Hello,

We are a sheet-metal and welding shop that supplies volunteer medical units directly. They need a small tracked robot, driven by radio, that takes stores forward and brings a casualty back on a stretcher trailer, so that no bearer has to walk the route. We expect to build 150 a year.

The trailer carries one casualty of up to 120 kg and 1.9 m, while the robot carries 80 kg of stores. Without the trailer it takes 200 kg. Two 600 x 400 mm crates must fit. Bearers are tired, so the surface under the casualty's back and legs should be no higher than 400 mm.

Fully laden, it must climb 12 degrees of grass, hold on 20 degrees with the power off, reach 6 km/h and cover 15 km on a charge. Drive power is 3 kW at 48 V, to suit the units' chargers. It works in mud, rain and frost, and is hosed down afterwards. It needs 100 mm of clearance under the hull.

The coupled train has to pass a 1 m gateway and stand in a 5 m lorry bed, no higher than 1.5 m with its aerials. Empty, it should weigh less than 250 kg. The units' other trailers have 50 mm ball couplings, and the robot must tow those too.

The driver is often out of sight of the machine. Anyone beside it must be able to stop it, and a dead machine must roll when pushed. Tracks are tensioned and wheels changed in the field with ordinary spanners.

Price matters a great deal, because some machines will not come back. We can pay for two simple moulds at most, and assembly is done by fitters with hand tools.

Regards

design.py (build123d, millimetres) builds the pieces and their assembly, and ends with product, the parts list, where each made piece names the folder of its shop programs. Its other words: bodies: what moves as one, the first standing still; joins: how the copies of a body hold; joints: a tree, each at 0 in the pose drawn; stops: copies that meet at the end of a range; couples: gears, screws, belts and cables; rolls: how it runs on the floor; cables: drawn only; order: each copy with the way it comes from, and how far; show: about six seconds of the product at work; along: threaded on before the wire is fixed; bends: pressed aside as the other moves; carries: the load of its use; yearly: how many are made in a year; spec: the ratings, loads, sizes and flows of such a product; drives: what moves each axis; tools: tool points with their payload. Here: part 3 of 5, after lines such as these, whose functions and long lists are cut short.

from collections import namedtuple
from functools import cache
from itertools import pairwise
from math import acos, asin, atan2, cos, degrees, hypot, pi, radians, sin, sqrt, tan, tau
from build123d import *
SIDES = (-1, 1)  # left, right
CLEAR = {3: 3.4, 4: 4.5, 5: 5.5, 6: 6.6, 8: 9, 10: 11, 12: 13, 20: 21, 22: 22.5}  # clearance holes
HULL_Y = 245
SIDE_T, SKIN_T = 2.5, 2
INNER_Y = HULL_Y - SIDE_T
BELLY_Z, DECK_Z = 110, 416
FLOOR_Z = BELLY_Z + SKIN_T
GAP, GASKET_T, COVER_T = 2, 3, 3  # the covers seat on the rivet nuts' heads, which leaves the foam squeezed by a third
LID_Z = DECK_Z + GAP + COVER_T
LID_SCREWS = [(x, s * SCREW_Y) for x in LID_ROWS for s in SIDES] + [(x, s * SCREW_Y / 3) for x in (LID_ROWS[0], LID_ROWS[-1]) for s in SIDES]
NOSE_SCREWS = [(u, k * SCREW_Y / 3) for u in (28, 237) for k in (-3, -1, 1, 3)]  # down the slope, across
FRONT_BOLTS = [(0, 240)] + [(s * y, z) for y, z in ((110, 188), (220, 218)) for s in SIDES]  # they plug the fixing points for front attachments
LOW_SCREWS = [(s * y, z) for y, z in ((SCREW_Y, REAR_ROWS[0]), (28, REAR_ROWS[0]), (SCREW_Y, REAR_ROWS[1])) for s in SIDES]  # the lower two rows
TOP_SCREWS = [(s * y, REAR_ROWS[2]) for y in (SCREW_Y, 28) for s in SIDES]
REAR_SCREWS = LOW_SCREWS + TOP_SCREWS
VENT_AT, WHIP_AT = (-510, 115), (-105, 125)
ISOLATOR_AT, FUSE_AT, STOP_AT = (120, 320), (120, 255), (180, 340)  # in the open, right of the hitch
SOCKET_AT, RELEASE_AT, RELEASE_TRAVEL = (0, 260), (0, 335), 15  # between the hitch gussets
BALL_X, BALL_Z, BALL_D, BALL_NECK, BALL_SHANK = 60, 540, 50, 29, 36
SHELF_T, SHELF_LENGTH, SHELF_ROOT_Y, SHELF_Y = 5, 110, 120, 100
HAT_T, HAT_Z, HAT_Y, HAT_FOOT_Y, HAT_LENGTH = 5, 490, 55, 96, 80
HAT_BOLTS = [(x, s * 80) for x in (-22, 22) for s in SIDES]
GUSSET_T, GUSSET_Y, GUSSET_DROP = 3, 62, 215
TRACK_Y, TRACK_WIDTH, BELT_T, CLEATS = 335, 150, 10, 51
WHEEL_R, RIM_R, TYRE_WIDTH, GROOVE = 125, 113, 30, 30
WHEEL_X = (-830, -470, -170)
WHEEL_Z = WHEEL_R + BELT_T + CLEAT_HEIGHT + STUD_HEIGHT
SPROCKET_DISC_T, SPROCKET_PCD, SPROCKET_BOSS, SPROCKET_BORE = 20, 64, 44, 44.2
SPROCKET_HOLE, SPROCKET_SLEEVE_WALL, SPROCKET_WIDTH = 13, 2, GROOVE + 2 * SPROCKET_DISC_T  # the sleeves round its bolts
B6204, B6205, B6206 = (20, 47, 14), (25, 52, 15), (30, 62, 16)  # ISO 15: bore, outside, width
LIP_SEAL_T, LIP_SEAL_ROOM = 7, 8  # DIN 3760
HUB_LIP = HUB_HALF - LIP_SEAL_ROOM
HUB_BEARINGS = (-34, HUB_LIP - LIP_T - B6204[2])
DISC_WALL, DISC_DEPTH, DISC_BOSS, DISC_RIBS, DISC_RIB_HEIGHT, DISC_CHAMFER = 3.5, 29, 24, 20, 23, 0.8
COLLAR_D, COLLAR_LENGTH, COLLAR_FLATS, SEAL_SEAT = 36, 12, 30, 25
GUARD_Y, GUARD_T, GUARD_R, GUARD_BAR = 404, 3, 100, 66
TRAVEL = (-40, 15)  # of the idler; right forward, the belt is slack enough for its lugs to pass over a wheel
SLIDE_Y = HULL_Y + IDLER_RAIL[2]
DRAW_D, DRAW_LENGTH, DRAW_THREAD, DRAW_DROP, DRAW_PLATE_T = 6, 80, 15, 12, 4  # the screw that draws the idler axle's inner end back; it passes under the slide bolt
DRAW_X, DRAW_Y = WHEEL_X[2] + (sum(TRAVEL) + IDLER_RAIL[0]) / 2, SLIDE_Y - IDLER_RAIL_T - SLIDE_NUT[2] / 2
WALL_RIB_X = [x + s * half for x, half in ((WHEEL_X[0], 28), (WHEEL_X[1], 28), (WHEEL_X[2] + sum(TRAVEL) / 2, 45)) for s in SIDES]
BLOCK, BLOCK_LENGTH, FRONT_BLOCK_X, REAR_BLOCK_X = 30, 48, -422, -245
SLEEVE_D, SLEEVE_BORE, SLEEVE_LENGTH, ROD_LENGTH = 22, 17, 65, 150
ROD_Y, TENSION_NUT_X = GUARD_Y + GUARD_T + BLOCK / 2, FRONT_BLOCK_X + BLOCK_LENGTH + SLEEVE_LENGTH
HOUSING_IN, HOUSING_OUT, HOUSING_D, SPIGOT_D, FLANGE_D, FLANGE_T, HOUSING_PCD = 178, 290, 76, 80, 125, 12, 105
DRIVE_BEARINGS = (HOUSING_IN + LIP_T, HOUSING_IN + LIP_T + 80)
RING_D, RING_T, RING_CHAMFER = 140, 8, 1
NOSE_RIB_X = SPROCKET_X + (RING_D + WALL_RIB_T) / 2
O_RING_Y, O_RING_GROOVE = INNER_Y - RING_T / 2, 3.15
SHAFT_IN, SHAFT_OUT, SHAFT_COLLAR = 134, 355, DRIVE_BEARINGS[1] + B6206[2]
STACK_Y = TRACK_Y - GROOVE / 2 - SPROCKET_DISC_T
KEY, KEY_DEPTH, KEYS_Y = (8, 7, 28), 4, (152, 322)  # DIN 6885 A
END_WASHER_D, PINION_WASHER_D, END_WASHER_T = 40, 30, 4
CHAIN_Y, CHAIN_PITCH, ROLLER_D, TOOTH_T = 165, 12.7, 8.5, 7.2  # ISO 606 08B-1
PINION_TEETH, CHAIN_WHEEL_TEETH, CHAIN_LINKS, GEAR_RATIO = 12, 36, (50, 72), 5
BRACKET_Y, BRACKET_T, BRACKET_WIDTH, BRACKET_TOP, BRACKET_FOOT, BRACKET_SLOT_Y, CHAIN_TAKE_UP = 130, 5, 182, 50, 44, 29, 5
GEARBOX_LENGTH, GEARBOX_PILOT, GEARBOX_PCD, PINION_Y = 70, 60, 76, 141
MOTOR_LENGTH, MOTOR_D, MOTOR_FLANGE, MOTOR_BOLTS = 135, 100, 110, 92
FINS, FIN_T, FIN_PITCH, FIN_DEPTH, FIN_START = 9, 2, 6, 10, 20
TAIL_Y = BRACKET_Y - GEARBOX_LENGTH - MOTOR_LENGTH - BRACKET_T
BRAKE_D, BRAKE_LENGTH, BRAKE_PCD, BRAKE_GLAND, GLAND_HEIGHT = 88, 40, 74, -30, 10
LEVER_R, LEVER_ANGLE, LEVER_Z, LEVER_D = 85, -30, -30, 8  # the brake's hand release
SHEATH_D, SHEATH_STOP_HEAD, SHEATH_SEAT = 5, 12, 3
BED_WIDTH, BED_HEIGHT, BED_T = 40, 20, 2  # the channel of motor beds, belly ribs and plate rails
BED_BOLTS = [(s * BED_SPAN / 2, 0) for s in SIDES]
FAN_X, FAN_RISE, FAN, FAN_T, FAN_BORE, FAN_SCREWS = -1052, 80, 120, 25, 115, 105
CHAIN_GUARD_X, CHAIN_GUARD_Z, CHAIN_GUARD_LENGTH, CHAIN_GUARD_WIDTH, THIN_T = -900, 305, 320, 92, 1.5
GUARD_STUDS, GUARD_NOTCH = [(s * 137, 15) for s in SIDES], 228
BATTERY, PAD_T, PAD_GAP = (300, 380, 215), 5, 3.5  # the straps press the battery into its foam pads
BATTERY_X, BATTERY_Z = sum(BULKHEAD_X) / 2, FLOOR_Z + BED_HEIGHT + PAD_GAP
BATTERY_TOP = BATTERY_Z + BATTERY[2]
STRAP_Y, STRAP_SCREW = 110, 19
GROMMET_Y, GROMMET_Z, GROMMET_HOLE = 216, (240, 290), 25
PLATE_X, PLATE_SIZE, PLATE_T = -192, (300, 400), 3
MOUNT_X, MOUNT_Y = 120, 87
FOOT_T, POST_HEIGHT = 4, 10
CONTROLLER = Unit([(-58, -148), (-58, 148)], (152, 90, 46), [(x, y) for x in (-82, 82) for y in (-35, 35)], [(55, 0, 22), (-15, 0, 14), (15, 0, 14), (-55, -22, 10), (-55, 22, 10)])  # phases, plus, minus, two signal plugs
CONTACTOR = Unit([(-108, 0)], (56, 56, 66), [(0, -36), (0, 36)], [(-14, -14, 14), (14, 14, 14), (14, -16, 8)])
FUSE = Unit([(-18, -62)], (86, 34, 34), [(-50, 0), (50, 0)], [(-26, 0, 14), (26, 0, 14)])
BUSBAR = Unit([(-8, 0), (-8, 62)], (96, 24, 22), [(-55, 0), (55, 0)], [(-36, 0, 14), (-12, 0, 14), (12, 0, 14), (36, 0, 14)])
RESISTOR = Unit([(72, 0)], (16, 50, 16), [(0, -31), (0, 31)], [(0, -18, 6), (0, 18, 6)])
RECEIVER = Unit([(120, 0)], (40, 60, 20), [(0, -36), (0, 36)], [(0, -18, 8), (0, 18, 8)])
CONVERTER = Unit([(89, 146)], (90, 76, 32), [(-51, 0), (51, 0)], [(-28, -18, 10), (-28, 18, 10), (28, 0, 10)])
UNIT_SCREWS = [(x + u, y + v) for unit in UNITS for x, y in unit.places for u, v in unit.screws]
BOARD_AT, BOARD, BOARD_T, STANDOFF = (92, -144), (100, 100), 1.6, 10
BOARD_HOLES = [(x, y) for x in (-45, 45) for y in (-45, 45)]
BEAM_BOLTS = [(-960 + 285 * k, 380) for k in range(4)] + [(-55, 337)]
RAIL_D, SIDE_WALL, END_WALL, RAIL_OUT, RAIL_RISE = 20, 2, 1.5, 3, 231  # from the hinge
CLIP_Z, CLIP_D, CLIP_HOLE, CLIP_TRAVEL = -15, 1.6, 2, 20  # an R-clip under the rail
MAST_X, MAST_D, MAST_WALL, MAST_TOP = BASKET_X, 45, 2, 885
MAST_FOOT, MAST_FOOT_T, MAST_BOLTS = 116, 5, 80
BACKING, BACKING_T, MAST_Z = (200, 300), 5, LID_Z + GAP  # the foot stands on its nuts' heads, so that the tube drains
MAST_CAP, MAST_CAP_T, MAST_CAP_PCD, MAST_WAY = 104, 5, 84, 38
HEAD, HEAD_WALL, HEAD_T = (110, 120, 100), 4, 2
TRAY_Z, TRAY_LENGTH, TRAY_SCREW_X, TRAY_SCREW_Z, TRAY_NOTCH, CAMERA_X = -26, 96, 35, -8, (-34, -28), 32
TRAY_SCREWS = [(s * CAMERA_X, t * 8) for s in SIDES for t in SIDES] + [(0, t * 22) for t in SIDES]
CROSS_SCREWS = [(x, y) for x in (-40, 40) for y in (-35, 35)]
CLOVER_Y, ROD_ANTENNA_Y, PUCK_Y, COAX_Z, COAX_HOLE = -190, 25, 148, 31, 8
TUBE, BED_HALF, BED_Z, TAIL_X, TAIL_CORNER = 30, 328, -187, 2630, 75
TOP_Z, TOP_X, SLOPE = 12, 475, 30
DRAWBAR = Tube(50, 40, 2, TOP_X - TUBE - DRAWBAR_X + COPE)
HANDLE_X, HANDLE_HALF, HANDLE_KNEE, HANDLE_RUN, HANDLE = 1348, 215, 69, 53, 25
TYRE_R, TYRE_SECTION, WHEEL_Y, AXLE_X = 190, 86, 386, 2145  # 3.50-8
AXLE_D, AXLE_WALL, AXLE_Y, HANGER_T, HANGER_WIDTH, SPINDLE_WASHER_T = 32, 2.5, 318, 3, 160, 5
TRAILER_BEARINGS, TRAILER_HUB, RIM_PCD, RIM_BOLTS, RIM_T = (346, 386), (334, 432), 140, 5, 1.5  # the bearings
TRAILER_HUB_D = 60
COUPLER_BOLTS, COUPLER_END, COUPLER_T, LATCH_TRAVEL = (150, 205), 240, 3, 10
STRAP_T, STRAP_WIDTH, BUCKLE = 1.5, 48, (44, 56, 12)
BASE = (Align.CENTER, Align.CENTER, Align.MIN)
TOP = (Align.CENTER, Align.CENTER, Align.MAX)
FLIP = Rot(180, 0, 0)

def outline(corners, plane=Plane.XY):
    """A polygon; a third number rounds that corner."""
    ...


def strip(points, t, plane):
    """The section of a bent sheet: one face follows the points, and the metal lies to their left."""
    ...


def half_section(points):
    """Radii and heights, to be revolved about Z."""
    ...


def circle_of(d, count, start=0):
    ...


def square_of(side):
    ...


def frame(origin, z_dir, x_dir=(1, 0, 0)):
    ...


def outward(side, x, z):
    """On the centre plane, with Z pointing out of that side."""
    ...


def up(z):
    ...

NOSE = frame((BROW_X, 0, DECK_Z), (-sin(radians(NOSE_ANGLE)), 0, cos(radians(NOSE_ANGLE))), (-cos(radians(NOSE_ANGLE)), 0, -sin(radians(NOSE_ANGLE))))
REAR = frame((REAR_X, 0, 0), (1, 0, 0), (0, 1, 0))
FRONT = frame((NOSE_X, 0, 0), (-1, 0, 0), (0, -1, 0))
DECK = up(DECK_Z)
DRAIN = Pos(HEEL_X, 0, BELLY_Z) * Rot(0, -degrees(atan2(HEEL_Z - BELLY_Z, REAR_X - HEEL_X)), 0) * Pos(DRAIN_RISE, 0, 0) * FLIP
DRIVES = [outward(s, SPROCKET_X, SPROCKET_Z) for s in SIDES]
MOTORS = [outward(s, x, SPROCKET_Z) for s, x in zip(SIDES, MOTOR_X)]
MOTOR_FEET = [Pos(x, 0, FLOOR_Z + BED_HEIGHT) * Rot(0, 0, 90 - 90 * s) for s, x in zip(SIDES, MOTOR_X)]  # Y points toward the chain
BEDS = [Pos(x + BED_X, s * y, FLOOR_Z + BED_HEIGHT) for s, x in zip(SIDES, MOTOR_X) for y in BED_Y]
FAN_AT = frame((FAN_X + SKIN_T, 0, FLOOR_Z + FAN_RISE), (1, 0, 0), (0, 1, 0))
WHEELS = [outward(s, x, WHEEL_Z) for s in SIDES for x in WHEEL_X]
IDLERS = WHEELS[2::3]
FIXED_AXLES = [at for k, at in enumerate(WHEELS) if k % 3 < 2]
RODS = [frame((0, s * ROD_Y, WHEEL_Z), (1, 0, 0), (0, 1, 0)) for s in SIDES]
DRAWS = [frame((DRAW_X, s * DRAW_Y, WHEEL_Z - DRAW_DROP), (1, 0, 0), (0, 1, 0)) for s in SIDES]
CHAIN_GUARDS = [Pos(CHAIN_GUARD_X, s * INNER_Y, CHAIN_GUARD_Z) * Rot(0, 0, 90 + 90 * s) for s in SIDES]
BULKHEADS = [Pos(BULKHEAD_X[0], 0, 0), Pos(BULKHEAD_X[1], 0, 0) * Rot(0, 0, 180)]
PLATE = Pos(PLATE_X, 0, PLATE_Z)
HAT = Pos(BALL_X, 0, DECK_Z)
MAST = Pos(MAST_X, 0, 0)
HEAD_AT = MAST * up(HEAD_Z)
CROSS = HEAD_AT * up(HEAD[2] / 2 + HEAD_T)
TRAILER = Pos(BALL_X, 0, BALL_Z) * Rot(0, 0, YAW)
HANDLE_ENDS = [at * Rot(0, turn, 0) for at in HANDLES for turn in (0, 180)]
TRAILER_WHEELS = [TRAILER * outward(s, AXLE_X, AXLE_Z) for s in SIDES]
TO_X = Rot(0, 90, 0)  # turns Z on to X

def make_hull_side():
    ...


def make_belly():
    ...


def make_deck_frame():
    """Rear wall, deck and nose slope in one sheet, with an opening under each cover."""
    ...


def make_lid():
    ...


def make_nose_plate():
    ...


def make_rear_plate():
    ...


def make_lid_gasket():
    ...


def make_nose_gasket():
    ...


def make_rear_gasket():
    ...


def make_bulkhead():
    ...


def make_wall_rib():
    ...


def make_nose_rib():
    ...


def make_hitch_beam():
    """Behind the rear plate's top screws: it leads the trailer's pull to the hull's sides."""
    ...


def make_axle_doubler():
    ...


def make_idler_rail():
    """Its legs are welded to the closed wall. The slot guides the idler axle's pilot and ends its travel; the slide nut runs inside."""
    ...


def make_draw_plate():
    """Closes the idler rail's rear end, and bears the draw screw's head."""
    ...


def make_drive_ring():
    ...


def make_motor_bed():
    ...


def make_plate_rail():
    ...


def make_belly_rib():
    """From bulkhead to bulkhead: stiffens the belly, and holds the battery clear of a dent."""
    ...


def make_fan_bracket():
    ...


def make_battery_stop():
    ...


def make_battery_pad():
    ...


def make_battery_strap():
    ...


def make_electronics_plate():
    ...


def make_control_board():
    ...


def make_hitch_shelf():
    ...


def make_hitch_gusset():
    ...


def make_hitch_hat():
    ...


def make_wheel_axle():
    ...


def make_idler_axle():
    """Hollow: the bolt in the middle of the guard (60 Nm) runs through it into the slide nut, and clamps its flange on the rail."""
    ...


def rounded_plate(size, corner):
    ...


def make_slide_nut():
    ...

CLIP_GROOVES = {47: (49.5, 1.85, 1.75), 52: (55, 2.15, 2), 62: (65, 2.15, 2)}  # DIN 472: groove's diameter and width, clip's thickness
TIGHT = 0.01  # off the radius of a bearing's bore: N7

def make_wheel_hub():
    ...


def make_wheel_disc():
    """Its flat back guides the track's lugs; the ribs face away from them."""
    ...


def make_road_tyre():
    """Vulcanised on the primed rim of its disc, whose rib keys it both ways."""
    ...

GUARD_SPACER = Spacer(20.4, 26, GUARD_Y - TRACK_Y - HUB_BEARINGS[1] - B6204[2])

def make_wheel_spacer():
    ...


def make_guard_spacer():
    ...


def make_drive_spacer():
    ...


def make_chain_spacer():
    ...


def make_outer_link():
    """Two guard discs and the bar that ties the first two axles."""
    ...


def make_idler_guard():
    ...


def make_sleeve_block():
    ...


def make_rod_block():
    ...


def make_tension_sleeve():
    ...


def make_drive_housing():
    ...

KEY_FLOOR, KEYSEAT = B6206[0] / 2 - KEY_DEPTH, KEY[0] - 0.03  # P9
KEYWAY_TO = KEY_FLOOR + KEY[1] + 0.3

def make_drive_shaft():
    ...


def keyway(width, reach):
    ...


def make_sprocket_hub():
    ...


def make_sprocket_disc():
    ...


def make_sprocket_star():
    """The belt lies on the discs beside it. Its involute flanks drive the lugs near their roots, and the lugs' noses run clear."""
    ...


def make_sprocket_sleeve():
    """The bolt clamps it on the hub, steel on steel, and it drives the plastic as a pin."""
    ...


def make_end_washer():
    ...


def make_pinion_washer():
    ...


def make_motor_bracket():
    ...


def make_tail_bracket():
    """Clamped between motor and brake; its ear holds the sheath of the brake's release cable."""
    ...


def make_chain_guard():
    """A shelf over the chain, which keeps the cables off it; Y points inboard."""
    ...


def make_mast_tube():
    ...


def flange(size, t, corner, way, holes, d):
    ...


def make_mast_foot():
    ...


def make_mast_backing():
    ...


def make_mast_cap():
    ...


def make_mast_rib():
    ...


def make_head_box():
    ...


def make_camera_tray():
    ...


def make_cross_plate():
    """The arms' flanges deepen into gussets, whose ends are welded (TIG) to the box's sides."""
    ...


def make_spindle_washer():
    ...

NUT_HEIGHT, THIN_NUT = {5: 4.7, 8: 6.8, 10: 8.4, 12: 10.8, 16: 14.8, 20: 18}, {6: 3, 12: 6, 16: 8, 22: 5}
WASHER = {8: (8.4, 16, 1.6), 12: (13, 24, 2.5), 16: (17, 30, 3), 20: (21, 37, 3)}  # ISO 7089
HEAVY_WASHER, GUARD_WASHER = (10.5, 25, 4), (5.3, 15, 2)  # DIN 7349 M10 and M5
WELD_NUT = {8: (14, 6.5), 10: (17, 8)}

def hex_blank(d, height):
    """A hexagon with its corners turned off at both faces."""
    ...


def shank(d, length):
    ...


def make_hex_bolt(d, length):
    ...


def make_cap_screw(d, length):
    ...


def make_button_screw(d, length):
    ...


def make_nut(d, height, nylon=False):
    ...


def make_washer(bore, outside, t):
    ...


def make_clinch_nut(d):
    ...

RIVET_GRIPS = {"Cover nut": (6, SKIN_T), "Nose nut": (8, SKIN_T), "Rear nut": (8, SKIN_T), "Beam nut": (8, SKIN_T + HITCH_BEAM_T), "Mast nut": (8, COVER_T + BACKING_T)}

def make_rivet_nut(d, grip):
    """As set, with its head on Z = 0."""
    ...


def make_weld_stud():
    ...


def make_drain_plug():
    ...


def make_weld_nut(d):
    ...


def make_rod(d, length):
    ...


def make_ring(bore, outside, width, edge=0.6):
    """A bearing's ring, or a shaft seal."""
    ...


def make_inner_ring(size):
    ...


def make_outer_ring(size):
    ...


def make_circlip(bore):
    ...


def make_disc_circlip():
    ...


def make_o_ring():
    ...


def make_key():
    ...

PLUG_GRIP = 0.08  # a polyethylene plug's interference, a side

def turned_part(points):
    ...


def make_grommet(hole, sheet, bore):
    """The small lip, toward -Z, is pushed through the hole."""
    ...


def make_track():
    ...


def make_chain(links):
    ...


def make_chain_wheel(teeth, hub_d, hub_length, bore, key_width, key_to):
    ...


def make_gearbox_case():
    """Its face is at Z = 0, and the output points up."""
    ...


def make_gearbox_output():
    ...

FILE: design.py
@cache
def make_gearbox_input():
    with BuildPart() as sun:
        revolve(half_section([(0, -35.3), (20, -35.3), (20, -45.1), (15, -45.1), (15, 4 - GEARBOX_LENGTH), (7, 4 - GEARBOX_LENGTH), (7, -39), (0, -39)]), Axis.Z)
        with Locations((7, 0, -39)):
            Box(4.6, 5, 30, align=TOP, mode=Mode.SUBTRACT)
    return sun.part


@cache
def make_motor_case():
    """Its face is at Z = 0; the leads leave by the two glands, toward X."""
    with BuildPart() as case:
        Cylinder(MOTOR_D / 2, MOTOR_LENGTH, align=TOP)
        Cylinder(39.98, 2.5, align=BASE)
        with BuildSketch():
            RectangleRounded(MOTOR_FLANGE, MOTOR_FLANGE, 9)
        extrude(amount=-10)
        with Locations(up(-FIN_START)):
            Cylinder(MOTOR_FLANGE / 2, (FINS - 1) * FIN_PITCH + FIN_T, align=TOP)
        with BuildSketch(Plane.XZ):
            with Locations([(MOTOR_FLANGE / 2, -FIN_START - FIN_T - k * FIN_PITCH) for k in range(FINS - 1)]):
                Rectangle(2 * FIN_DEPTH, FIN_PITCH - FIN_T, align=(Align.CENTER, Align.MAX))
        revolve(axis=Axis.Z, mode=Mode.SUBTRACT)
        for z, d in MOTOR_GLANDS:
            with Locations(up(z) * TO_X):
                Cylinder(d / 2, MOTOR_D / 2 + GLAND_HEIGHT, align=BASE)
        Hole(7.53)
        with Locations(up(-MOTOR_LENGTH / 2)):
            Cylinder(29, MOTOR_LENGTH - 40, mode=Mode.SUBTRACT)
        with Locations(square_of(MOTOR_BOLTS)):
            Hole(CLEAR[6] / 2)
        with Locations(up(-MOTOR_LENGTH)), Locations(circle_of(BRAKE_PCD, 3, 60)):
            Hole(5 / 2, 13)
    return case.part


MOTOR_GLANDS = ((-85, 22), (-115, 12))


@cache
def make_motor_rotor():
    tail = -MOTOR_LENGTH - BRACKET_T - 20
    with BuildPart() as rotor:
        revolve(half_section([(0, 30), (7, 30), (7, 3), (7.5, 3), (7.5, -20.1), (28.5, -20.1), (28.5, 20.1 - MOTOR_LENGTH), (7.5, 20.1 - MOTOR_LENGTH), (7.5, -MOTOR_LENGTH), (7, -MOTOR_LENGTH), (7, tail), (0, tail)]), Axis.Z)
        with Locations((6.5, 0, 17), (6.5, 0, tail + 10)):
            Box(5, 5, 16)  # its keys, DIN 6885
    return rotor.part


@cache
def make_brake_body():
    with BuildPart() as body:
        Cylinder(BRAKE_D / 2, BRAKE_LENGTH, align=TOP)
        with Locations(up(BRAKE_GLAND) * TO_X):
            Cylinder(5, BRAKE_D / 2 + GLAND_HEIGHT, align=BASE)
        with Locations(up(LEVER_Z) * Rot(0, 0, LEVER_ANGLE) * TO_X):
            Cylinder(LEVER_D / 2, LEVER_R + 8, align=BASE)
        Hole(12, 24)
        with Locations(up(-10)):
            Cylinder(31, 10.4, mode=Mode.SUBTRACT)
        with Locations(circle_of(BRAKE_PCD, 3, 60)):
            Hole(CLEAR[5] / 2)
    return body.part


@cache
def make_brake_disc():
    with BuildPart() as disc:
        revolve(half_section([(7, -1), (11.97, -1), (11.97, -5), (30.8, -5), (30.8, -15), (11.97, -15), (11.97, -20), (7, -20)]), Axis.Z)
        extrude(keyway(5, 9.3), -21, mode=Mode.SUBTRACT)
    return disc.part


def make_fan():
    """Stirs the closed hull's air over the motors' fins and along the skin. Frame, struts and hub, without the blades"""
    with BuildPart() as fan:
        add(flange((FAN, FAN), FAN_T, 6, FAN_BORE, square_of(FAN_SCREWS), CLEAR[4]))
        Cylinder(22, FAN_T, align=BASE)
        with PolarLocations(0, 2, 45, 180):
            Box(FAN, 5, 3, align=BASE)
    return fan.part


BATTERY_POSTS = [(110, -50, 16), (110, 50, 16), (110, 0, 12), (80, -25, 10)]  # plus, minus, charge, data


def make_battery():
    with BuildPart() as pack:
        Box(*BATTERY, align=BASE)
        fillet(pack.edges().filter_by(Axis.Z), 10)
        for x, y, d in BATTERY_POSTS:
            with Locations((x, y, BATTERY[2])):
                Cylinder(d / 2, POST_HEIGHT, align=BASE)
        handle = outline([(-65, 0), (-65, 40, 15), (65, 40, 15), (65, 0), (55, 0), (55, 30, 6), (-55, 30, 6), (-55, 0)], Plane.XZ)
        with Locations([(0, s * 160, BATTERY[2]) for s in SIDES]):
            add(extrude(handle, 10, both=True, mode=Mode.PRIVATE))
    return pack.part


def make_unit(unit):
    """A housing on a screw-down foot, with its terminals on top."""
    length, width, height = unit.size
    with BuildPart() as housing:
        Box(length, width, height, align=BASE)
        fillet(housing.edges().filter_by(Axis.Z), 4)
        Box(max(length, 2 * unit.screws[-1][0] + 12), max(width, 2 * unit.screws[-1][1] + 12), FOOT_T, align=BASE)
        for x, y, d in unit.posts:
            with Locations((x, y, height)):
                Cylinder(d / 2, POST_HEIGHT, align=BASE)
        with Locations(unit.screws):
            Hole(CLEAR[4] / 2)
    return housing.part


PANEL_TAIL, RELEASE_TAIL, ANTENNA_TAIL = 30, 60, 14
PLUG_SEAT, PLUG_THREAD, PLUG_LENGTH = 4, 9, 36  # IEC 61076-2-101
SEAL_WIDTH, SEAL_T, SEAL_ROOM = 2.5, 2, (3.3, 1.6)  # a flat seal and the recess in the foot that squeezes it by a fifth


def panel_part(d, tail, head):
    """A part that stands on Z = 0 and is held by a nut on its threaded tail."""
    return turned_part([(0, -tail), (d / 2 - 0.5, -tail), (d / 2, 0.5 - tail), (d / 2, SEAL_ROOM[1]), (d / 2 + SEAL_ROOM[0], SEAL_ROOM[1]), (d / 2 + SEAL_ROOM[0], 0), *head])


def make_stop_button():
    return panel_part(22, PANEL_TAIL, [(15, 0), (15, 10), (11, 12), (11, 22), (20, 22), (20, 34, 8), (0, 36)])


def make_isolator():
    with BuildPart() as switch:
        add(panel_part(22, PANEL_TAIL, [(20, 0), (20, 12, 3), (0, 12)]))
        with Locations(up(12)):
            Box(8, 38, 18, align=BASE)
    return switch.part


@cache
def make_socket():
    return panel_part(22, PANEL_TAIL, [(15, 0), (15, 4), (13, 4), (13, 20, 2), (0, 20)])


def make_fuse_holder():
    return panel_part(22, PANEL_TAIL, [(15, 0), (15, 4), (10, 4), (10, 16, 2), (0, 16)])


YOKE_Z, YOKE_T = 8 - RELEASE_TAIL, 5  # where the two wires hang on the release's rod


def make_release_body():
    top = YOKE_Z + YOKE_T + RELEASE_TRAVEL
    with BuildPart() as body:
        add(panel_part(22, RELEASE_TAIL, [(15, 0), (15, 10, 2), (0, 10)]))
        revolve(half_section([(0, YOKE_Z), (7.05, YOKE_Z), (7.05, top), (4.05, top), (4.05, 10), (0, 10)]), Axis.Z, mode=Mode.SUBTRACT)
    return body.part


def make_release_handle():
    """Pulled and twisted, it holds both brakes off, so that a dead machine can be pushed or towed."""
    with BuildPart() as handle:
        revolve(half_section([(0, YOKE_Z), (7, YOKE_Z), (7, YOKE_Z + YOKE_T), (4, YOKE_Z + YOKE_T), (4, 36), (0, 36)]), Axis.Z)
        with BuildSketch(Plane.XZ):
            with Locations((0, 36)):
                SlotOverall(60, 12)
        extrude(amount=7, both=True)
    return handle.part


def make_sheath_stop():
    """A hollow M6 screw, in whose head a release cable's sheath ends."""
    with BuildPart() as stop:
        add(hex_blank(6, SHEATH_STOP_HEAD))
        revolve(shank(6, 10), Axis.Z)
        with Locations(up(SHEATH_STOP_HEAD)):
            CounterBoreHole(3 / 2, SHEATH_D / 2 + 0.25, SHEATH_STOP_HEAD - SHEATH_SEAT)
    return stop.part


@cache
def make_lead_socket():
    return panel_part(12, ANTENNA_TAIL, [(10.5, 0), (10.5, PLUG_SEAT), (6, PLUG_SEAT), (6, PLUG_SEAT + PLUG_THREAD), (0, PLUG_SEAT + PLUG_THREAD)])


@cache
def make_lead_plug():
    return turned_part([(0, PLUG_THREAD + 1), (6, PLUG_THREAD + 1), (6, 0), (7.5, 0), (7.5, 14), (6, 15), (6, 28), (4, PLUG_LENGTH), (0, PLUG_LENGTH)])


def make_vent():
    return panel_part(12, ANTENNA_TAIL, [(16, 0), (16, 7, 4), (0, 8)])


def make_whip_antenna():
    return panel_part(12, ANTENNA_TAIL, [(10.5, 0), (10.5, 5), (4, 8), (4, 38), (1.2, 42), (1.2, 146), (2.5, 148), (2.5, 153, 1), (0, 153)])


def make_rod_antenna():
    return panel_part(12, ANTENNA_TAIL, [(17, 0), (17, 30), (15, 34), (15, 210, 2), (0, 210)])


def make_puck_antenna():
    return panel_part(12, ANTENNA_TAIL, [(25, 0), (25, 13, 5), (0, 14)])


def make_cloverleaf_antenna():
    with BuildPart() as antenna:
        add(panel_part(12, ANTENNA_TAIL, [(16, 0), (16, 34), (21, 38), (21, 76), (70, 76), (70, 78), (14, 78), (14, 112, 3), (0, 112)]))
        with BuildPart(mode=Mode.PRIVATE) as lobe:
            with BuildLine(Plane.XZ) as path:
                FilletPolyline((6, 100), (6, 124), (88, 245), (78, 330), radius=30)
            with BuildSketch(Plane(path.wire() @ 0, z_dir=path.wire() % 0)):
                Circle(1.2)
            sweep(path=path.wire())
        with PolarLocations(0, 3, 40):
            add(lobe.part)
    return antenna.part


@cache
def make_camera():
    with BuildPart() as camera:
        Box(24, 28, 38, align=BASE)
        with Locations(up(-TRAY_Z - HEAD_T) * TO_X):
            Cylinder(8, 18, align=BASE)
        with GridLocations(0, 16, 1, 2):
            Hole(3 / 2, 6)
    return camera.part


RADIO, RADIO_PORTS = (34, 70, 22), (-16, 8, ROD_ANTENNA_Y)


def make_radio():
    with BuildPart() as radio:
        Box(*RADIO, align=BASE)
        with Locations([(0, y, RADIO[2]) for y in RADIO_PORTS]):
            Cylinder(3.5, 5, align=BASE)
        with Locations(TRAY_SCREWS[-2:]):
            Hole(3 / 2, 6)
    return radio.part


def make_tow_ball():
    seat = HAT_Z - BALL_Z
    with BuildPart() as ball:
        Sphere(BALL_D / 2)
        revolve(half_section([(0, 0), (0, seat - BALL_SHANK), (9, seat - BALL_SHANK), (10, seat - BALL_SHANK + 1), (10, seat), (22, seat), (22, seat + 7), (BALL_NECK / 2, seat + 10, 4), (BALL_NECK / 2, 0)]), Axis.Z)
    return ball.part


def make_coupler():
    """A pressed head with a flared lip over the ball, and a channel over the drawbar."""
    inside, half, top = BALL_D / 2 + 0.1, DRAWBAR.w / 2, TOP_Z + COUPLER_T
    with BuildPart() as head:
        with BuildSketch(Plane.YZ):
            with Locations((0, top)):
                RectangleRounded(2 * (half + COUPLER_T), 60, 5, align=(Align.CENTER, Align.MAX))
        extrude(amount=COUPLER_END)
        Sphere(inside + 6)
        extrude(outline([(-40, -12), (25, -12), (95, -26), (COUPLER_END, -26), (COUPLER_END, 40), (-40, 40)], Plane.XZ), 40, both=True, mode=Mode.INTERSECT)
        with BuildPart(mode=Mode.PRIVATE) as lip:
            extrude(outline([(-40, -12), (25, -12), (95, -26), (130, -26), (130, -23), (95, -23), (25, -9), (-40, -9)], Plane.XZ), 40, both=True)
            extrude(outline([(-37, -37, 36), (105, -37, 20), (130, -half), (130, half), (105, 37, 20), (-37, 37, 36)]), 30, both=True, mode=Mode.INTERSECT)
        add(lip.part)
        with Locations(outward(1, 60, 2)):
            Cylinder(6, 2 * (half + COUPLER_T + 2))  # the heads of the handle's pivot
        Sphere(inside, mode=Mode.SUBTRACT)
        Cylinder(inside, 30, align=TOP, mode=Mode.SUBTRACT)
        with Locations((12, 0, 0)):
            Box(COUPLER_END, 2 * half, 40, align=(Align.MIN, Align.CENTER, Align.MAX), mode=Mode.SUBTRACT)
        with Locations((34, 0, TOP_Z)):
            Box(COUPLER_END, 2 * half, 40, align=(Align.MIN, Align.CENTER, Align.MAX), mode=Mode.SUBTRACT)
        with Locations((77, 0, TOP_Z)):
            Box(38, 22, 20, mode=Mode.SUBTRACT)
        with Locations([outward(1, x, TOP_Z - DRAWBAR.h / 2) for x in COUPLER_BOLTS]):
            Hole(CLEAR[12] / 2)
    return head.part

def make_coupler_latch():
    """The handle, and the shoe that locks under the ball."""
    with BuildPart() as latch:
        extrude(outline([(18, -0.2), (18, -10), (86, -10), (86, TOP_Z + COUPLER_T), (100, TOP_Z + COUPLER_T), (100, 24), (88, 32), (88, 82, 14), (190, 86), (204, 74, 3), (214, 84, 3), (198, 108, 12), (62, 106, 28), (58, 32), (50, 24), (50, TOP_Z + COUPLER_T),
                         (58, TOP_Z + COUPLER_T), (58, -0.2)], Plane.XZ), 11, both=True)
        Sphere(BALL_D / 2 + 0.1, mode=Mode.SUBTRACT)
    return latch.part


@cache
def make_rail_plug(wall):
    r = RAIL_D / 2 - wall + PLUG_GRIP
    return turned_part([(0, 0), (r - 2, 0), (r - 2, -10), (r, -10), (r, 0), (RAIL_D / 2, 0), (RAIL_D / 2, 2, 1), (0, 2.5)])


@cache
def make_pin_clip():
    """Its straight leg lies along Y, and the other one snaps round the pin."""
    with BuildPart() as clip:
        with BuildLine() as path:
            FilletPolyline((0, -16), (0, 20), (9, 20), (9, 11), (2.2, 5.5), (4.3, 0), (2.2, -5.5), (6, -13), radius=2.5)
        with BuildSketch(Plane(path.wire() @ 0, z_dir=path.wire() % 0)):
            Circle(CLIP_D / 2)
        sweep(path=path.wire())
    return clip.part


@cache
def make_hub_cap():
    r = B6205[1] / 2 + PLUG_GRIP
    return turned_part([(0, -2), (r - 3.5, -2), (r - 3.5, -15), (r, -15), (r, 0), (r + 1, 0), (r + 1, 1.5), (0, 2)])


BEAD_R, BEAD_Y = 101.6, 32  # 2.50-8 rim
RIM = [(84, 0), (90, 18), (BEAD_R, 20), (BEAD_R, BEAD_Y), (BEAD_R + 12, BEAD_Y), (BEAD_R + 13, BEAD_Y + 9)]


@cache
def dish(*centre):
    with BuildPart() as half:
        revolve(strip([*centre, *RIM], RIM_T, Plane.XZ), Axis.Z)
        with Locations(circle_of(RIM_PCD, RIM_BOLTS)):
            Hole(CLEAR[8] / 2)
    return half.part


def make_rim_half():
    return dish((TRAILER_HUB_D / 2 + 0.1, 0))


@cache
def make_trailer_hub():
    """A tube with the rim's inner half welded on. The rim's bolts only join its halves; the wheel comes off whole, by the axle nut."""
    (start, end), r, clip = TRAILER_HUB, B6205[1] / 2 - TIGHT, TRAILER_BEARINGS[1] + B6205[2]
    (d, width, _), outside, lip = CLIP_GROOVES[B6205[1]], TRAILER_HUB_D / 2, start + LIP_SEAL_ROOM
    with BuildPart() as hub:
        revolve(half_section([(r, start), (outside, start), (outside, end), (r, end), (r, clip + width), (d / 2, clip + width), (d / 2, clip), (r, clip), (r, TRAILER_BEARINGS[0]), (22, TRAILER_BEARINGS[0]), (22, lip), (r, lip)]), Axis.Z)
        with Locations(up(WHEEL_Y) * FLIP):
            add(dish((outside - 2, 30), (58, 0)))
    return hub.part


@cache
def make_trailer_tyre():
    half = TYRE_SECTION / 2
    wall = [(BEAD_R, BEAD_Y - 9), (BEAD_R, BEAD_Y), (BEAD_R + 14, BEAD_Y), (148, half + 2, 45), (TYRE_R - 4, half - 8, 14), (TYRE_R, 12)]
    lining = [(BEAD_R + 10, BEAD_Y - 7), (148, half - 4, 30), (TYRE_R - 9, half - 14, 10)]
    with BuildPart() as tyre:
        revolve(half_section(lining[::-1] + wall + [(r, -z, *rest) for r, z, *rest in wall[::-1] + lining]), Axis.Z)
        with BuildSketch(Plane.XZ):
            with Locations([(TYRE_R, z) for z in (-20, -7, 7, 20)]):
                Rectangle(8, 3)
        revolve(axis=Axis.Z, mode=Mode.SUBTRACT)
    return tyre.part


def make_strap(size):
    """A belt round the casualty, whose lower run is sewn along a bed strip."""
    side = [(size.foot, 0, size.knee_r), (size.shoulder, size.rise, size.shoulder_r)]
    slope = degrees(atan2(size.rise, size.foot - size.shoulder))
    seat = Pos(0, -size.foot, 0) * Rot(slope, 0, 0) * Pos(0, size.buckle, 0) if size.buckle else up(size.rise)
    length, width, height = BUCKLE
    with BuildPart() as strap:
        with BuildSketch(Plane.YZ):
            add(outline(side + [(-y, *rest) for y, *rest in side[::-1]]))
            offset(amount=-STRAP_T, mode=Mode.SUBTRACT)
        extrude(amount=STRAP_WIDTH / 2, both=True)
        with Locations(seat * up(-STRAP_T - 1)):  # the buckle's frame and cam are drawn as one
            add(rounded_plate((width, length, height), 5))
            with Locations(up(height)):
                Box(STRAP_WIDTH, length - 10, 8, mode=Mode.SUBTRACT)
                Box(STRAP_WIDTH - 4, length / 2, 9)
    return strap.part


# ================================================================ the product

def units(unit):
    housing = make_unit(unit)
    return [PLATE * Pos(x, y, PLATE_T) * housing for x, y in unit.places]


def placed(piece, places):
    return [at * piece for at in places]


def on(frames, *offsets):
    """Each offset in each frame."""
    return [at * offset for at in frames for offset in offsets]


def spread(points, z=0, turn=Pos()):
    return [Pos(x, y, z) * turn for x, y in points]


def tube_ends(length):
    """Both ends of a tube along X, with Z pointing out."""
    return [frame((x, 0, 0), (s, 0, 0), (0, 1, 0)) for x, s in zip((0, length), SIDES)]


def on_wall(side, x):
    """On the floor by a side wall, with X inboard and Y up."""
    return frame((x, side * INNER_Y, FLOOR_Z), (-side, 0, 0), (0, -side, 0))


UPRIGHT = Rot(90, 0, 0)  # stands a side view up
GEARBOXES = on(MOTORS, up(BRACKET_Y))
MOTOR_FACES = [at * up(-GEARBOX_LENGTH) * Rot(0, 0, -90 * s) for s, at in zip(SIDES, GEARBOXES)]
BRAKES = on(MOTOR_FACES, up(-MOTOR_LENGTH - BRACKET_T))
EARS = on(BRAKES, Rot(0, 0, LEVER_ANGLE) * Pos(LEVER_R, 0, 0))
HUBS = on(WHEELS, up(TRACK_Y))
HUB_ENDS = (up(GROOVE / 2), up(-GROOVE / 2) * FLIP)
BEAM_HOLES = [outward(s, x, z) for s in SIDES for x, z in BEAM_BOLTS]
STUDS = on(CHAIN_GUARDS, *[frame((x, 0, z), (0, 1, 0)) for x, z in GUARD_STUDS])
STRAP_HOLES = on(BULKHEADS, *[Pos(-STRAP_SCREW, s * STRAP_Y, BATTERY_TOP) for s in SIDES])
MOUNTS = [Pos(PLATE_X + e * MOUNT_X, s * MOUNT_Y, FLOOR_Z + BED_HEIGHT) for s in SIDES for e in SIDES]
COVERED = GAP + COVER_T
PANEL_HOLES = on([REAR], *spread((ISOLATOR_AT, FUSE_AT, SOCKET_AT, RELEASE_AT, STOP_AT), COVERED))
LEAD_SOCKETS = [MAST * up(LID_Z), MAST * up(MAST_TOP) * FLIP]
ANTENNA_HOLES = spread((VENT_AT, WHIP_AT), LID_Z) + on([CROSS], *spread([(0, y) for y in (CLOVER_Y, PUCK_Y, ROD_ANTENNA_Y)]))
TRAY_HOLES = [HEAD_AT * outward(s, e * TRAY_SCREW_X, TRAY_SCREW_Z) for s in SIDES for e in SIDES]
COUPLER_AXES = [TRAILER * outward(-1, x, TOP_Z - DRAWBAR.h / 2) for x in COUPLER_BOLTS]
HANDLE_FEET = on(HANDLE_ENDS, Pos(HANDLE_HALF, 0) * Rot(0, 0, 90))
CORNER_X = TAIL_X - TUBE / 2

if __name__ == "__main__":
    assembly = Compound(children=[
        Location() * make_belly(),  # Belly-1
        *placed(make_hull_side(), [Pos(0, y, 0) * UPRIGHT for y in (-INNER_Y, HULL_Y)]),  # Hull side
        Location() * make_deck_frame(),  # Deck frame-1
        *placed(make_bulkhead(), BULKHEADS),  # Bulkhead
        *placed(make_wall_rib(), [on_wall(s, x) for s in SIDES for x in WALL_RIB_X]),  # Wall rib
        *placed(make_nose_rib(), [on_wall(s, NOSE_RIB_X) for s in SIDES]),  # Nose rib
        Location() * make_hitch_beam(),  # Hitch beam-1
        *placed(make_axle_doubler(), on(FIXED_AXLES, up(HULL_Y))),  # Axle doubler
        *placed(make_idler_rail(), on(IDLERS, Pos(sum(TRAVEL) / 2, 0, SLIDE_Y) * FLIP)),  # Idler rail
        *placed(make_draw_plate(), DRAWS),  # Draw plate
        *placed(make_drive_ring(), on(DRIVES, up(INNER_Y - RING_T))),  # Drive ring
        *placed(make_motor_bed(), BEDS),  # Motor bed
        *placed(make_plate_rail(), [Pos(PLATE_X, s * MOUNT_Y, FLOOR_Z + BED_HEIGHT) for s in SIDES]),  # Plate rail
        *placed(make_belly_rib(), [Pos(BATTERY_X, s * STRAP_Y, FLOOR_Z + BED_HEIGHT) for s in SIDES]),  # Belly rib
        *placed(make_battery_stop(), [Pos(BATTERY_X - 40, s * (BATTERY[1] / 2 + 0.5), FLOOR_Z) * Rot(0, 0, 90 + 90 * s) for s in SIDES]),  # Battery stop
        Pos(FAN_X, 0, FLOOR_Z) * make_fan_bracket(),  # Fan bracket-1
        FAN_AT * make_fan(),  # Fan-1
        *placed(make_cap_screw(4, 30), on([FAN_AT], *spread(square_of(FAN_SCREWS), FAN_T))),  # Fan screw
        *placed(make_weld_nut(8), on(BEDS, *spread(BED_BOLTS, -BED_T, FLIP)) + on([FRONT], *spread(FRONT_BOLTS, -SKIN_T, FLIP))),  # Weld nut M8
        *placed(make_hex_bolt(8, 12), on([FRONT], *spread(FRONT_BOLTS, WASHER[8][2]))),  # Front bolt
        *placed(make_weld_nut(10), on(BEAM_HOLES, up(INNER_Y) * FLIP) + [DRAIN]),  # Weld nut M10
        DRAIN * up(WELD_NUT[10][1]) * make_drain_plug(),  # Drain plug-1
        *placed(make_clinch_nut(6), on(STRAP_HOLES + MOUNTS, up(-SKIN_T) * FLIP)),  # Clinch nut M6
        *placed(make_rivet_nut(*RIVET_GRIPS["Cover nut"]), on([DECK], *spread(LID_SCREWS))),  # Cover nut
        *placed(make_rivet_nut(*RIVET_GRIPS["Nose nut"]), on([NOSE], *spread(NOSE_SCREWS))),  # Nose nut
        *placed(make_rivet_nut(*RIVET_GRIPS["Rear nut"]), on([REAR], *spread(LOW_SCREWS))),  # Rear nut
        *placed(make_rivet_nut(*RIVET_GRIPS["Beam nut"]), on([REAR], *spread(TOP_SCREWS))),  # Beam nut
        *placed(make_weld_stud(), STUDS),  # Guard stud
        *placed(make_grommet(GROMMET_HOLE, SKIN_T, 19), on(BULKHEADS, *[Pos(-SKIN_T / 2, s * GROMMET_Y, z) * TO_X * FLIP for s in SIDES for z in GROMMET_Z])),  # Grommet
        DECK * make_lid_gasket(),  # Lid gasket-1
        NOSE * make_nose_gasket(),  # Nose gasket-1
        REAR * make_rear_gasket(),  # Rear gasket-1
        DECK * up(GAP) * make_lid(),  # Lid-1
        NOSE * up(GAP) * make_nose_plate(),  # Nose plate-1
        REAR * up(GAP) * make_rear_plate(),  # Rear plate-1
        *placed(make_button_screw(6, 20), on([DECK], *spread(LID_SCREWS, COVERED))),  # Cover screw
        *placed(make_hex_bolt(8, 25), on([NOSE], *spread(NOSE_SCREWS, COVERED))),  # Nose screw
        *placed(make_hex_bolt(8, 25), on([REAR], *spread(REAR_SCREWS, COVERED))),  # Rear screw
        up(DECK_Z - SHELF_T) * make_hitch_shelf(),  # Hitch shelf-1
        *placed(make_hitch_gusset(), [Pos(0, y, DECK_Z - SHELF_T) * UPRIGHT for y in (-GUSSET_Y, GUSSET_Y + GUSSET_T)]),  # Hitch gusset
        HAT * make_hitch_hat(),  # Hitch hat-1
        *placed(make_hex_bolt(10, 25), on([HAT], *spread(HAT_BOLTS, HAT_T))),  # Hat bolt
        *placed(make_nut(10, NUT_HEIGHT[10], True), on([HAT], *spread(HAT_BOLTS, -SHELF_T, FLIP))),  # Hat nut
        Pos(BALL_X, 0, BALL_Z) * make_tow_ball(),  # Tow ball-1
        Pos(BALL_X, 0, HAT_Z - HAT_T) * FLIP * make_washer(*WASHER[20]),  # Ball washer-1
        Pos(BALL_X, 0, HAT_Z - HAT_T - WASHER[20][2]) * FLIP * make_nut(20, NUT_HEIGHT[20], True),  # Ball nut-1

        *placed(make_drive_housing(), DRIVES),  # Drive housing
        *placed(make_o_ring(), on(DRIVES, up(O_RING_Y))),  # Housing O-ring
        *placed(make_cap_screw(8, 25), on(DRIVES, *spread(circle_of(HOUSING_PCD, 6), HULL_Y + FLANGE_T))),  # Housing screw
        *placed(make_outer_ring(B6206), on(DRIVES, *map(up, DRIVE_BEARINGS))),  # Drive bearing outer
        *placed(make_inner_ring(B6206), on(DRIVES, *map(up, DRIVE_BEARINGS))),  # Drive bearing inner
        *placed(make_drive_spacer(), on(DRIVES, up(DRIVE_BEARINGS[0] + B6206[2]))),  # Drive spacer
        *placed(make_circlip(B6206[1]), on(DRIVES, up(SHAFT_COLLAR))),  # Drive circlip
        *placed(make_ring(COLLAR_D, B6206[1], LIP_SEAL_T), on(DRIVES, up(HOUSING_OUT - LIP_SEAL_ROOM))),  # Drive seal
        *placed(make_drive_shaft(), DRIVES),  # Drive shaft
        *placed(make_key(), on(DRIVES, *[Pos(KEY_FLOOR, 0, y) for y in KEYS_Y])),  # Shaft key
        *placed(make_chain_spacer(), on(DRIVES, up(CHAIN_Y + TOOTH_T / 2))),  # Chain spacer
        *placed(make_chain_wheel(CHAIN_WHEEL_TEETH, 56, CHAIN_Y - SHAFT_IN + 1, B6206[0], KEY[0], KEYWAY_TO), on(DRIVES, up(CHAIN_Y))),  # Chain wheel
        *placed(make_sprocket_hub(), DRIVES),  # Sprocket hub
        *placed(make_end_washer(), on(DRIVES, up(SHAFT_IN - 1) * FLIP, up(SHAFT_OUT + 1))),  # End washer
        *placed(make_hex_bolt(10, 25), on(DRIVES, up(SHAFT_IN - 1 - END_WASHER_T) * FLIP, up(SHAFT_OUT + 1 + END_WASHER_T))),  # End bolt
        *placed(make_sprocket_disc(), on(DRIVES, up(STACK_Y), up(TRACK_Y + GROOVE / 2))),  # Sprocket disc
        *placed(make_sprocket_star(), on(DRIVES, up(TRACK_Y - GROOVE / 2))),  # Sprocket star
        *placed(make_sprocket_sleeve(), on(DRIVES, *spread(circle_of(SPROCKET_PCD, 6, 30), STACK_Y))),  # Sprocket sleeve
        *placed(make_washer(*WASHER[8]), on(DRIVES, *spread(circle_of(SPROCKET_PCD, 6, 30), STACK_Y + SPROCKET_WIDTH)) + on(BEDS, *spread(BED_BOLTS, BRACKET_T)) + on([FRONT], *spread(FRONT_BOLTS))),  # Washer M8
        *placed(make_hex_bolt(8, 80), on(DRIVES, *spread(circle_of(SPROCKET_PCD, 6, 30), STACK_Y + SPROCKET_WIDTH + WASHER[8][2]))),  # Sprocket bolt
        *placed(make_motor_bracket(), on(MOTOR_FEET, Pos(0, BRACKET_Y + BRACKET_T, 0) * Rot(0, 0, 180))),  # Motor bracket
        *placed(make_tail_bracket(), on(MOTOR_FEET, Pos(0, TAIL_Y, 0))),  # Tail bracket
        *placed(make_cap_screw(8, 16), on(BEDS, *spread(BED_BOLTS, BRACKET_T + WASHER[8][2])) + on(GEARBOXES, *spread(circle_of(GEARBOX_PCD, 4, 45), BRACKET_T))),  # Bracket screw
        *placed(make_gearbox_case(), GEARBOXES),  # Gearbox case
        *placed(make_gearbox_output(), GEARBOXES),  # Gearbox output
        *placed(make_gearbox_input(), on(MOTOR_FACES, up(GEARBOX_LENGTH))),  # Gearbox input
        *placed(make_motor_case(), MOTOR_FACES),  # Motor stator
        *placed(make_motor_rotor(), MOTOR_FACES),  # Motor rotor
        *placed(make_cap_screw(6, 20), on(MOTOR_FACES, *spread(square_of(MOTOR_BOLTS), -10, FLIP))),  # Motor screw
        *placed(make_brake_body(), BRAKES),  # Brake body
        *placed(make_brake_disc(), BRAKES),  # Brake disc
        *placed(make_cap_screw(5, 55), on(BRAKES, *spread(circle_of(BRAKE_PCD, 3, 60), -BRAKE_LENGTH, FLIP))),  # Brake screw
        *placed(make_sheath_stop(), on(EARS, up(BRACKET_T))),  # Sheath stop
        *placed(make_nut(6, THIN_NUT[6]), on(EARS, FLIP)),  # Sheath nut
        *placed(make_chain_wheel(PINION_TEETH, 36, CHAIN_Y - PINION_Y, 20, 6, 12.8), on(MOTORS, up(CHAIN_Y))),  # Pinion
        *placed(make_pinion_washer(), on(MOTORS, up(CHAIN_Y + TOOTH_T / 2))),  # Pinion washer
        *placed(make_button_screw(8, 20), on(MOTORS, up(CHAIN_Y + TOOTH_T / 2 + END_WASHER_T))),  # Pinion screw
        DRIVES[0] * up(CHAIN_Y) * make_chain(CHAIN_LINKS[0]),  # Left chain-1
        DRIVES[1] * up(CHAIN_Y) * make_chain(CHAIN_LINKS[1]),  # Right chain-1
        *placed(make_chain_guard(), CHAIN_GUARDS),  # Chain guard
        *placed(make_washer(*GUARD_WASHER), on(STUDS, up(THIN_T))),  # Guard washer
        *placed(make_nut(5, NUT_HEIGHT[5], True), on(STUDS, up(THIN_T + GUARD_WASHER[2]))),  # Guard nut

        *placed(make_wheel_axle(), FIXED_AXLES),  # Wheel axle
        *placed(make_washer(*WASHER[16]), on(FIXED_AXLES, up(INNER_Y) * FLIP)),  # Axle washer
        *placed(make_spindle_washer(), on(TRAILER_WHEELS, up(TRAILER_BEARINGS[1] + B6205[2]))),  # Spindle washer
        *placed(make_nut(16, NUT_HEIGHT[16], True), on(FIXED_AXLES, up(INNER_Y - WASHER[16][2]) * FLIP) + on(TRAILER_WHEELS, up(TRAILER_BEARINGS[1] + B6205[2] + SPINDLE_WASHER_T))),  # Axle nut
        *placed(make_slide_nut(), [at * up(DRAW_Y) * Rot(90 - 90 * s, 0, 0) for s, at in zip(SIDES, IDLERS)]),  # Slide nut
        *placed(make_hex_bolt(DRAW_D, DRAW_LENGTH), on(DRAWS, up(DRAW_PLATE_T))),  # Draw screw
        *placed(make_idler_axle(), IDLERS),  # Idler axle
        *placed(make_wheel_hub(), HUBS),  # Wheel hub
        *placed(make_wheel_disc(), on(HUBS, *HUB_ENDS)),  # Wheel disc
        *placed(make_disc_circlip(), on(on(HUBS, *HUB_ENDS), up(DISC_BOSS))),  # Disc circlip
        *placed(make_road_tyre(), on(HUBS, *HUB_ENDS)),  # Road tyre
        *placed(make_outer_ring(B6204), on(HUBS, *map(up, HUB_BEARINGS))),  # Wheel bearing outer
        *placed(make_inner_ring(B6204), on(HUBS, *map(up, HUB_BEARINGS))),  # Wheel bearing inner
        *placed(make_wheel_spacer(), on(HUBS, up(HUB_BEARINGS[0] + B6204[2]))),  # Wheel spacer
        *placed(make_circlip(B6204[1]), on(HUBS, up(HUB_BEARINGS[0]) * FLIP)),  # Wheel circlip
        *placed(make_ring(SEAL_SEAT, B6204[1], LIP_SEAL_T), on(HUBS, up(-HUB_LIP) * FLIP)),  # Wheel seal
        *placed(make_ring(GUARD_SPACER.outside, B6204[1], LIP_SEAL_T), on(HUBS, up(HUB_LIP))),  # Outer seal
        *placed(make_guard_spacer(), on(HUBS, up(HUB_BEARINGS[1] + B6204[2]))),  # Guard spacer
        *placed(make_track(), [Pos(0, s * TRACK_Y, 0) * UPRIGHT for s in SIDES]),  # Track
        *placed(make_outer_link(), [outward(s, sum(WHEEL_X[:2]) / 2, WHEEL_Z) * up(GUARD_Y) for s in SIDES]),  # Outer link
        *placed(make_idler_guard(), on(IDLERS, up(GUARD_Y))),  # Idler guard
        *placed(make_washer(*WASHER[12]), on(WHEELS, up(GUARD_Y + GUARD_T))),  # Link washer
        *placed(make_hex_bolt(12, 25), on(FIXED_AXLES, up(GUARD_Y + GUARD_T + WASHER[12][2]))),  # Link bolt
        *placed(make_hex_bolt(12, 160), on(IDLERS, up(GUARD_Y + GUARD_T + WASHER[12][2]))),  # Slide bolt
        *placed(make_sleeve_block(), on(RODS, up(FRONT_BLOCK_X))),  # Sleeve block
        *placed(make_tension_sleeve(), on(RODS, up(FRONT_BLOCK_X + BLOCK_LENGTH))),  # Tension sleeve
        *placed(make_rod_block(), on(RODS, up(REAR_BLOCK_X))),  # Rod block
        *placed(make_rod(16, ROD_LENGTH), on(RODS, up(REAR_BLOCK_X + BLOCK_LENGTH - 2))),  # Tension rod
        *placed(make_nut(16, NUT_HEIGHT[16]), on(RODS, up(TENSION_NUT_X))),  # Tension nut
        *placed(make_nut(16, THIN_NUT[16]), on(RODS, up(TENSION_NUT_X + NUT_HEIGHT[16]))),  # Tension lock nut

        *placed(make_battery_pad(), [Pos(BATTERY_X, s * STRAP_Y, FLOOR_Z + BED_HEIGHT) for s in SIDES]),  # Battery pad
        Pos(BATTERY_X, 0, BATTERY_Z) * make_battery(),  # Battery-1
        *placed(make_battery_strap(), [Pos(BATTERY_X, s * STRAP_Y, BATTERY_TOP) for s in SIDES]),  # Battery strap
        PLATE * make_electronics_plate(),  # Electronics plate-1
        *placed(make_cap_screw(6, 10), on(STRAP_HOLES, up(COVER_T)) + on(MOUNTS, up(PLATE_T))),  # Screw M6
        *units(CONTROLLER),  # Motor controller
        *units(CONTACTOR),  # Contactor
        *units(FUSE),  # Fuse
        *units(BUSBAR),  # Busbar
        *units(RESISTOR),  # Precharge resistor
        *units(RECEIVER),  # Receiver
        *units(CONVERTER),  # Converter
        *placed(make_cap_screw(4, 10), on([PLATE], *spread(UNIT_SCREWS, PLATE_T + FOOT_T))),  # Unit screw
        *placed(make_washer(3, 4.2, STANDOFF), on([PLATE * Pos(*BOARD_AT)], *spread(BOARD_HOLES))),  # Board standoff
        PLATE * Pos(*BOARD_AT, STANDOFF) * make_control_board(),  # Control board-1
        *placed(make_button_screw(3, 6), on([PLATE * Pos(*BOARD_AT)], *spread(BOARD_HOLES, STANDOFF + BOARD_T)) + on([HEAD_AT], *spread(TRAY_SCREWS, TRAY_Z, FLIP))),  # Screw M3
        PANEL_HOLES[4] * make_stop_button(),  # Stop button-1
        PANEL_HOLES[0] * make_isolator(),  # Isolator-1
        PANEL_HOLES[1] * make_fuse_holder(),  # Small fuse-1
        PANEL_HOLES[2] * make_socket(),  # Charge socket-1
        PANEL_HOLES[3] * make_release_body(),  # Release body-1
        PANEL_HOLES[3] * make_release_handle(),  # Release handle-1
        LEAD_SOCKETS[0] * make_lead_socket(),  # Mast socket-1
        LEAD_SOCKETS[1] * make_lead_socket(),  # Head socket-1
        *placed(make_lead_plug(), on(LEAD_SOCKETS, up(PLUG_SEAT))),  # Lead plug
        *placed(make_nut(22, THIN_NUT[22]), on(PANEL_HOLES, up(-COVER_T) * FLIP)),  # Panel nut
        *placed(make_washer(22, 22 + 2 * SEAL_WIDTH, SEAL_T), PANEL_HOLES),  # Panel seal

        ANTENNA_HOLES[0] * make_vent(),  # Vent-1
        ANTENNA_HOLES[1] * make_whip_antenna(),  # Whip antenna-1
        ANTENNA_HOLES[2] * make_cloverleaf_antenna(),  # Cloverleaf antenna-1
        ANTENNA_HOLES[3] * make_puck_antenna(),  # Puck antenna-1
        ANTENNA_HOLES[4] * make_rod_antenna(),  # Rod antenna-1
        *placed(make_nut(12, THIN_NUT[12]), [at * up(-t) * FLIP for at, t in zip(ANTENNA_HOLES + LEAD_SOCKETS, (COVER_T, COVER_T, HEAD_T, HEAD_T, HEAD_T + HEAD_WALL, COVER_T, HEAD_WALL))]),  # Antenna nut
        *placed(make_washer(12, 12 + 2 * SEAL_WIDTH, SEAL_T), ANTENNA_HOLES + LEAD_SOCKETS),  # Antenna seal

        MAST * up(LID_Z - COVER_T - BACKING_T) * make_mast_backing(),  # Mast backing-1
        *placed(make_rivet_nut(*RIVET_GRIPS["Mast nut"]), on([MAST], *spread(square_of(MAST_BOLTS), LID_Z))),  # Mast nut
        MAST * up(MAST_Z) * make_mast_foot(),  # Mast foot-1
        MAST * up(MAST_Z + MAST_FOOT_T) * make_mast_tube(),  # Mast tube-1
        MAST * up(MAST_TOP - MAST_CAP_T) * make_mast_cap(),  # Mast cap-1
        *placed(make_mast_rib(), on([MAST * up(MAST_Z + MAST_FOOT_T), MAST * up(MAST_TOP - MAST_CAP_T) * Rot(0, 0, 45) * FLIP], *[Rot(0, 0, 90 * k) * Pos(MAST_D / 2, 0, 0) * UPRIGHT for k in range(4)])),  # Mast rib
        *placed(make_hex_bolt(8, 30), on([MAST], *spread(square_of(MAST_BOLTS), MAST_Z + MAST_FOOT_T))),  # Mast bolt
        HEAD_AT * make_head_box(),  # Head box-1
        *placed(make_clinch_nut(5), on([HEAD_AT], *spread(circle_of(MAST_CAP_PCD, 4), HEAD_WALL - HEAD[2] / 2), *spread(CROSS_SCREWS, HEAD[2] / 2 - HEAD_WALL, FLIP))),  # Clinch nut M5
        *placed(make_hex_bolt(5, 12), on([MAST], *spread(circle_of(MAST_CAP_PCD, 4), MAST_TOP - MAST_CAP_T, FLIP))),  # Head bolt
        *placed(make_grommet(COAX_HOLE, HEAD_WALL, 4), [HEAD_AT * outward(s, 0, COAX_Z) * up((HEAD[1] - HEAD_WALL) / 2) for s in SIDES]),  # Lead grommet
        CROSS * make_cross_plate(),  # Cross plate-1
        *placed(make_button_screw(5, 10), on([CROSS], *spread(CROSS_SCREWS))),  # Cross screw
        HEAD_AT * make_camera_tray(),  # Camera tray-1
        *placed(make_clinch_nut(4), on(TRAY_HOLES, up(HEAD[1] / 2 - HEAD_WALL - 0.1 - HEAD_T) * FLIP) + on([PLATE], *spread(UNIT_SCREWS, 0, FLIP)) + on([FAN_AT], *spread(square_of(FAN_SCREWS), -SKIN_T, FLIP))),  # Clinch nut M4
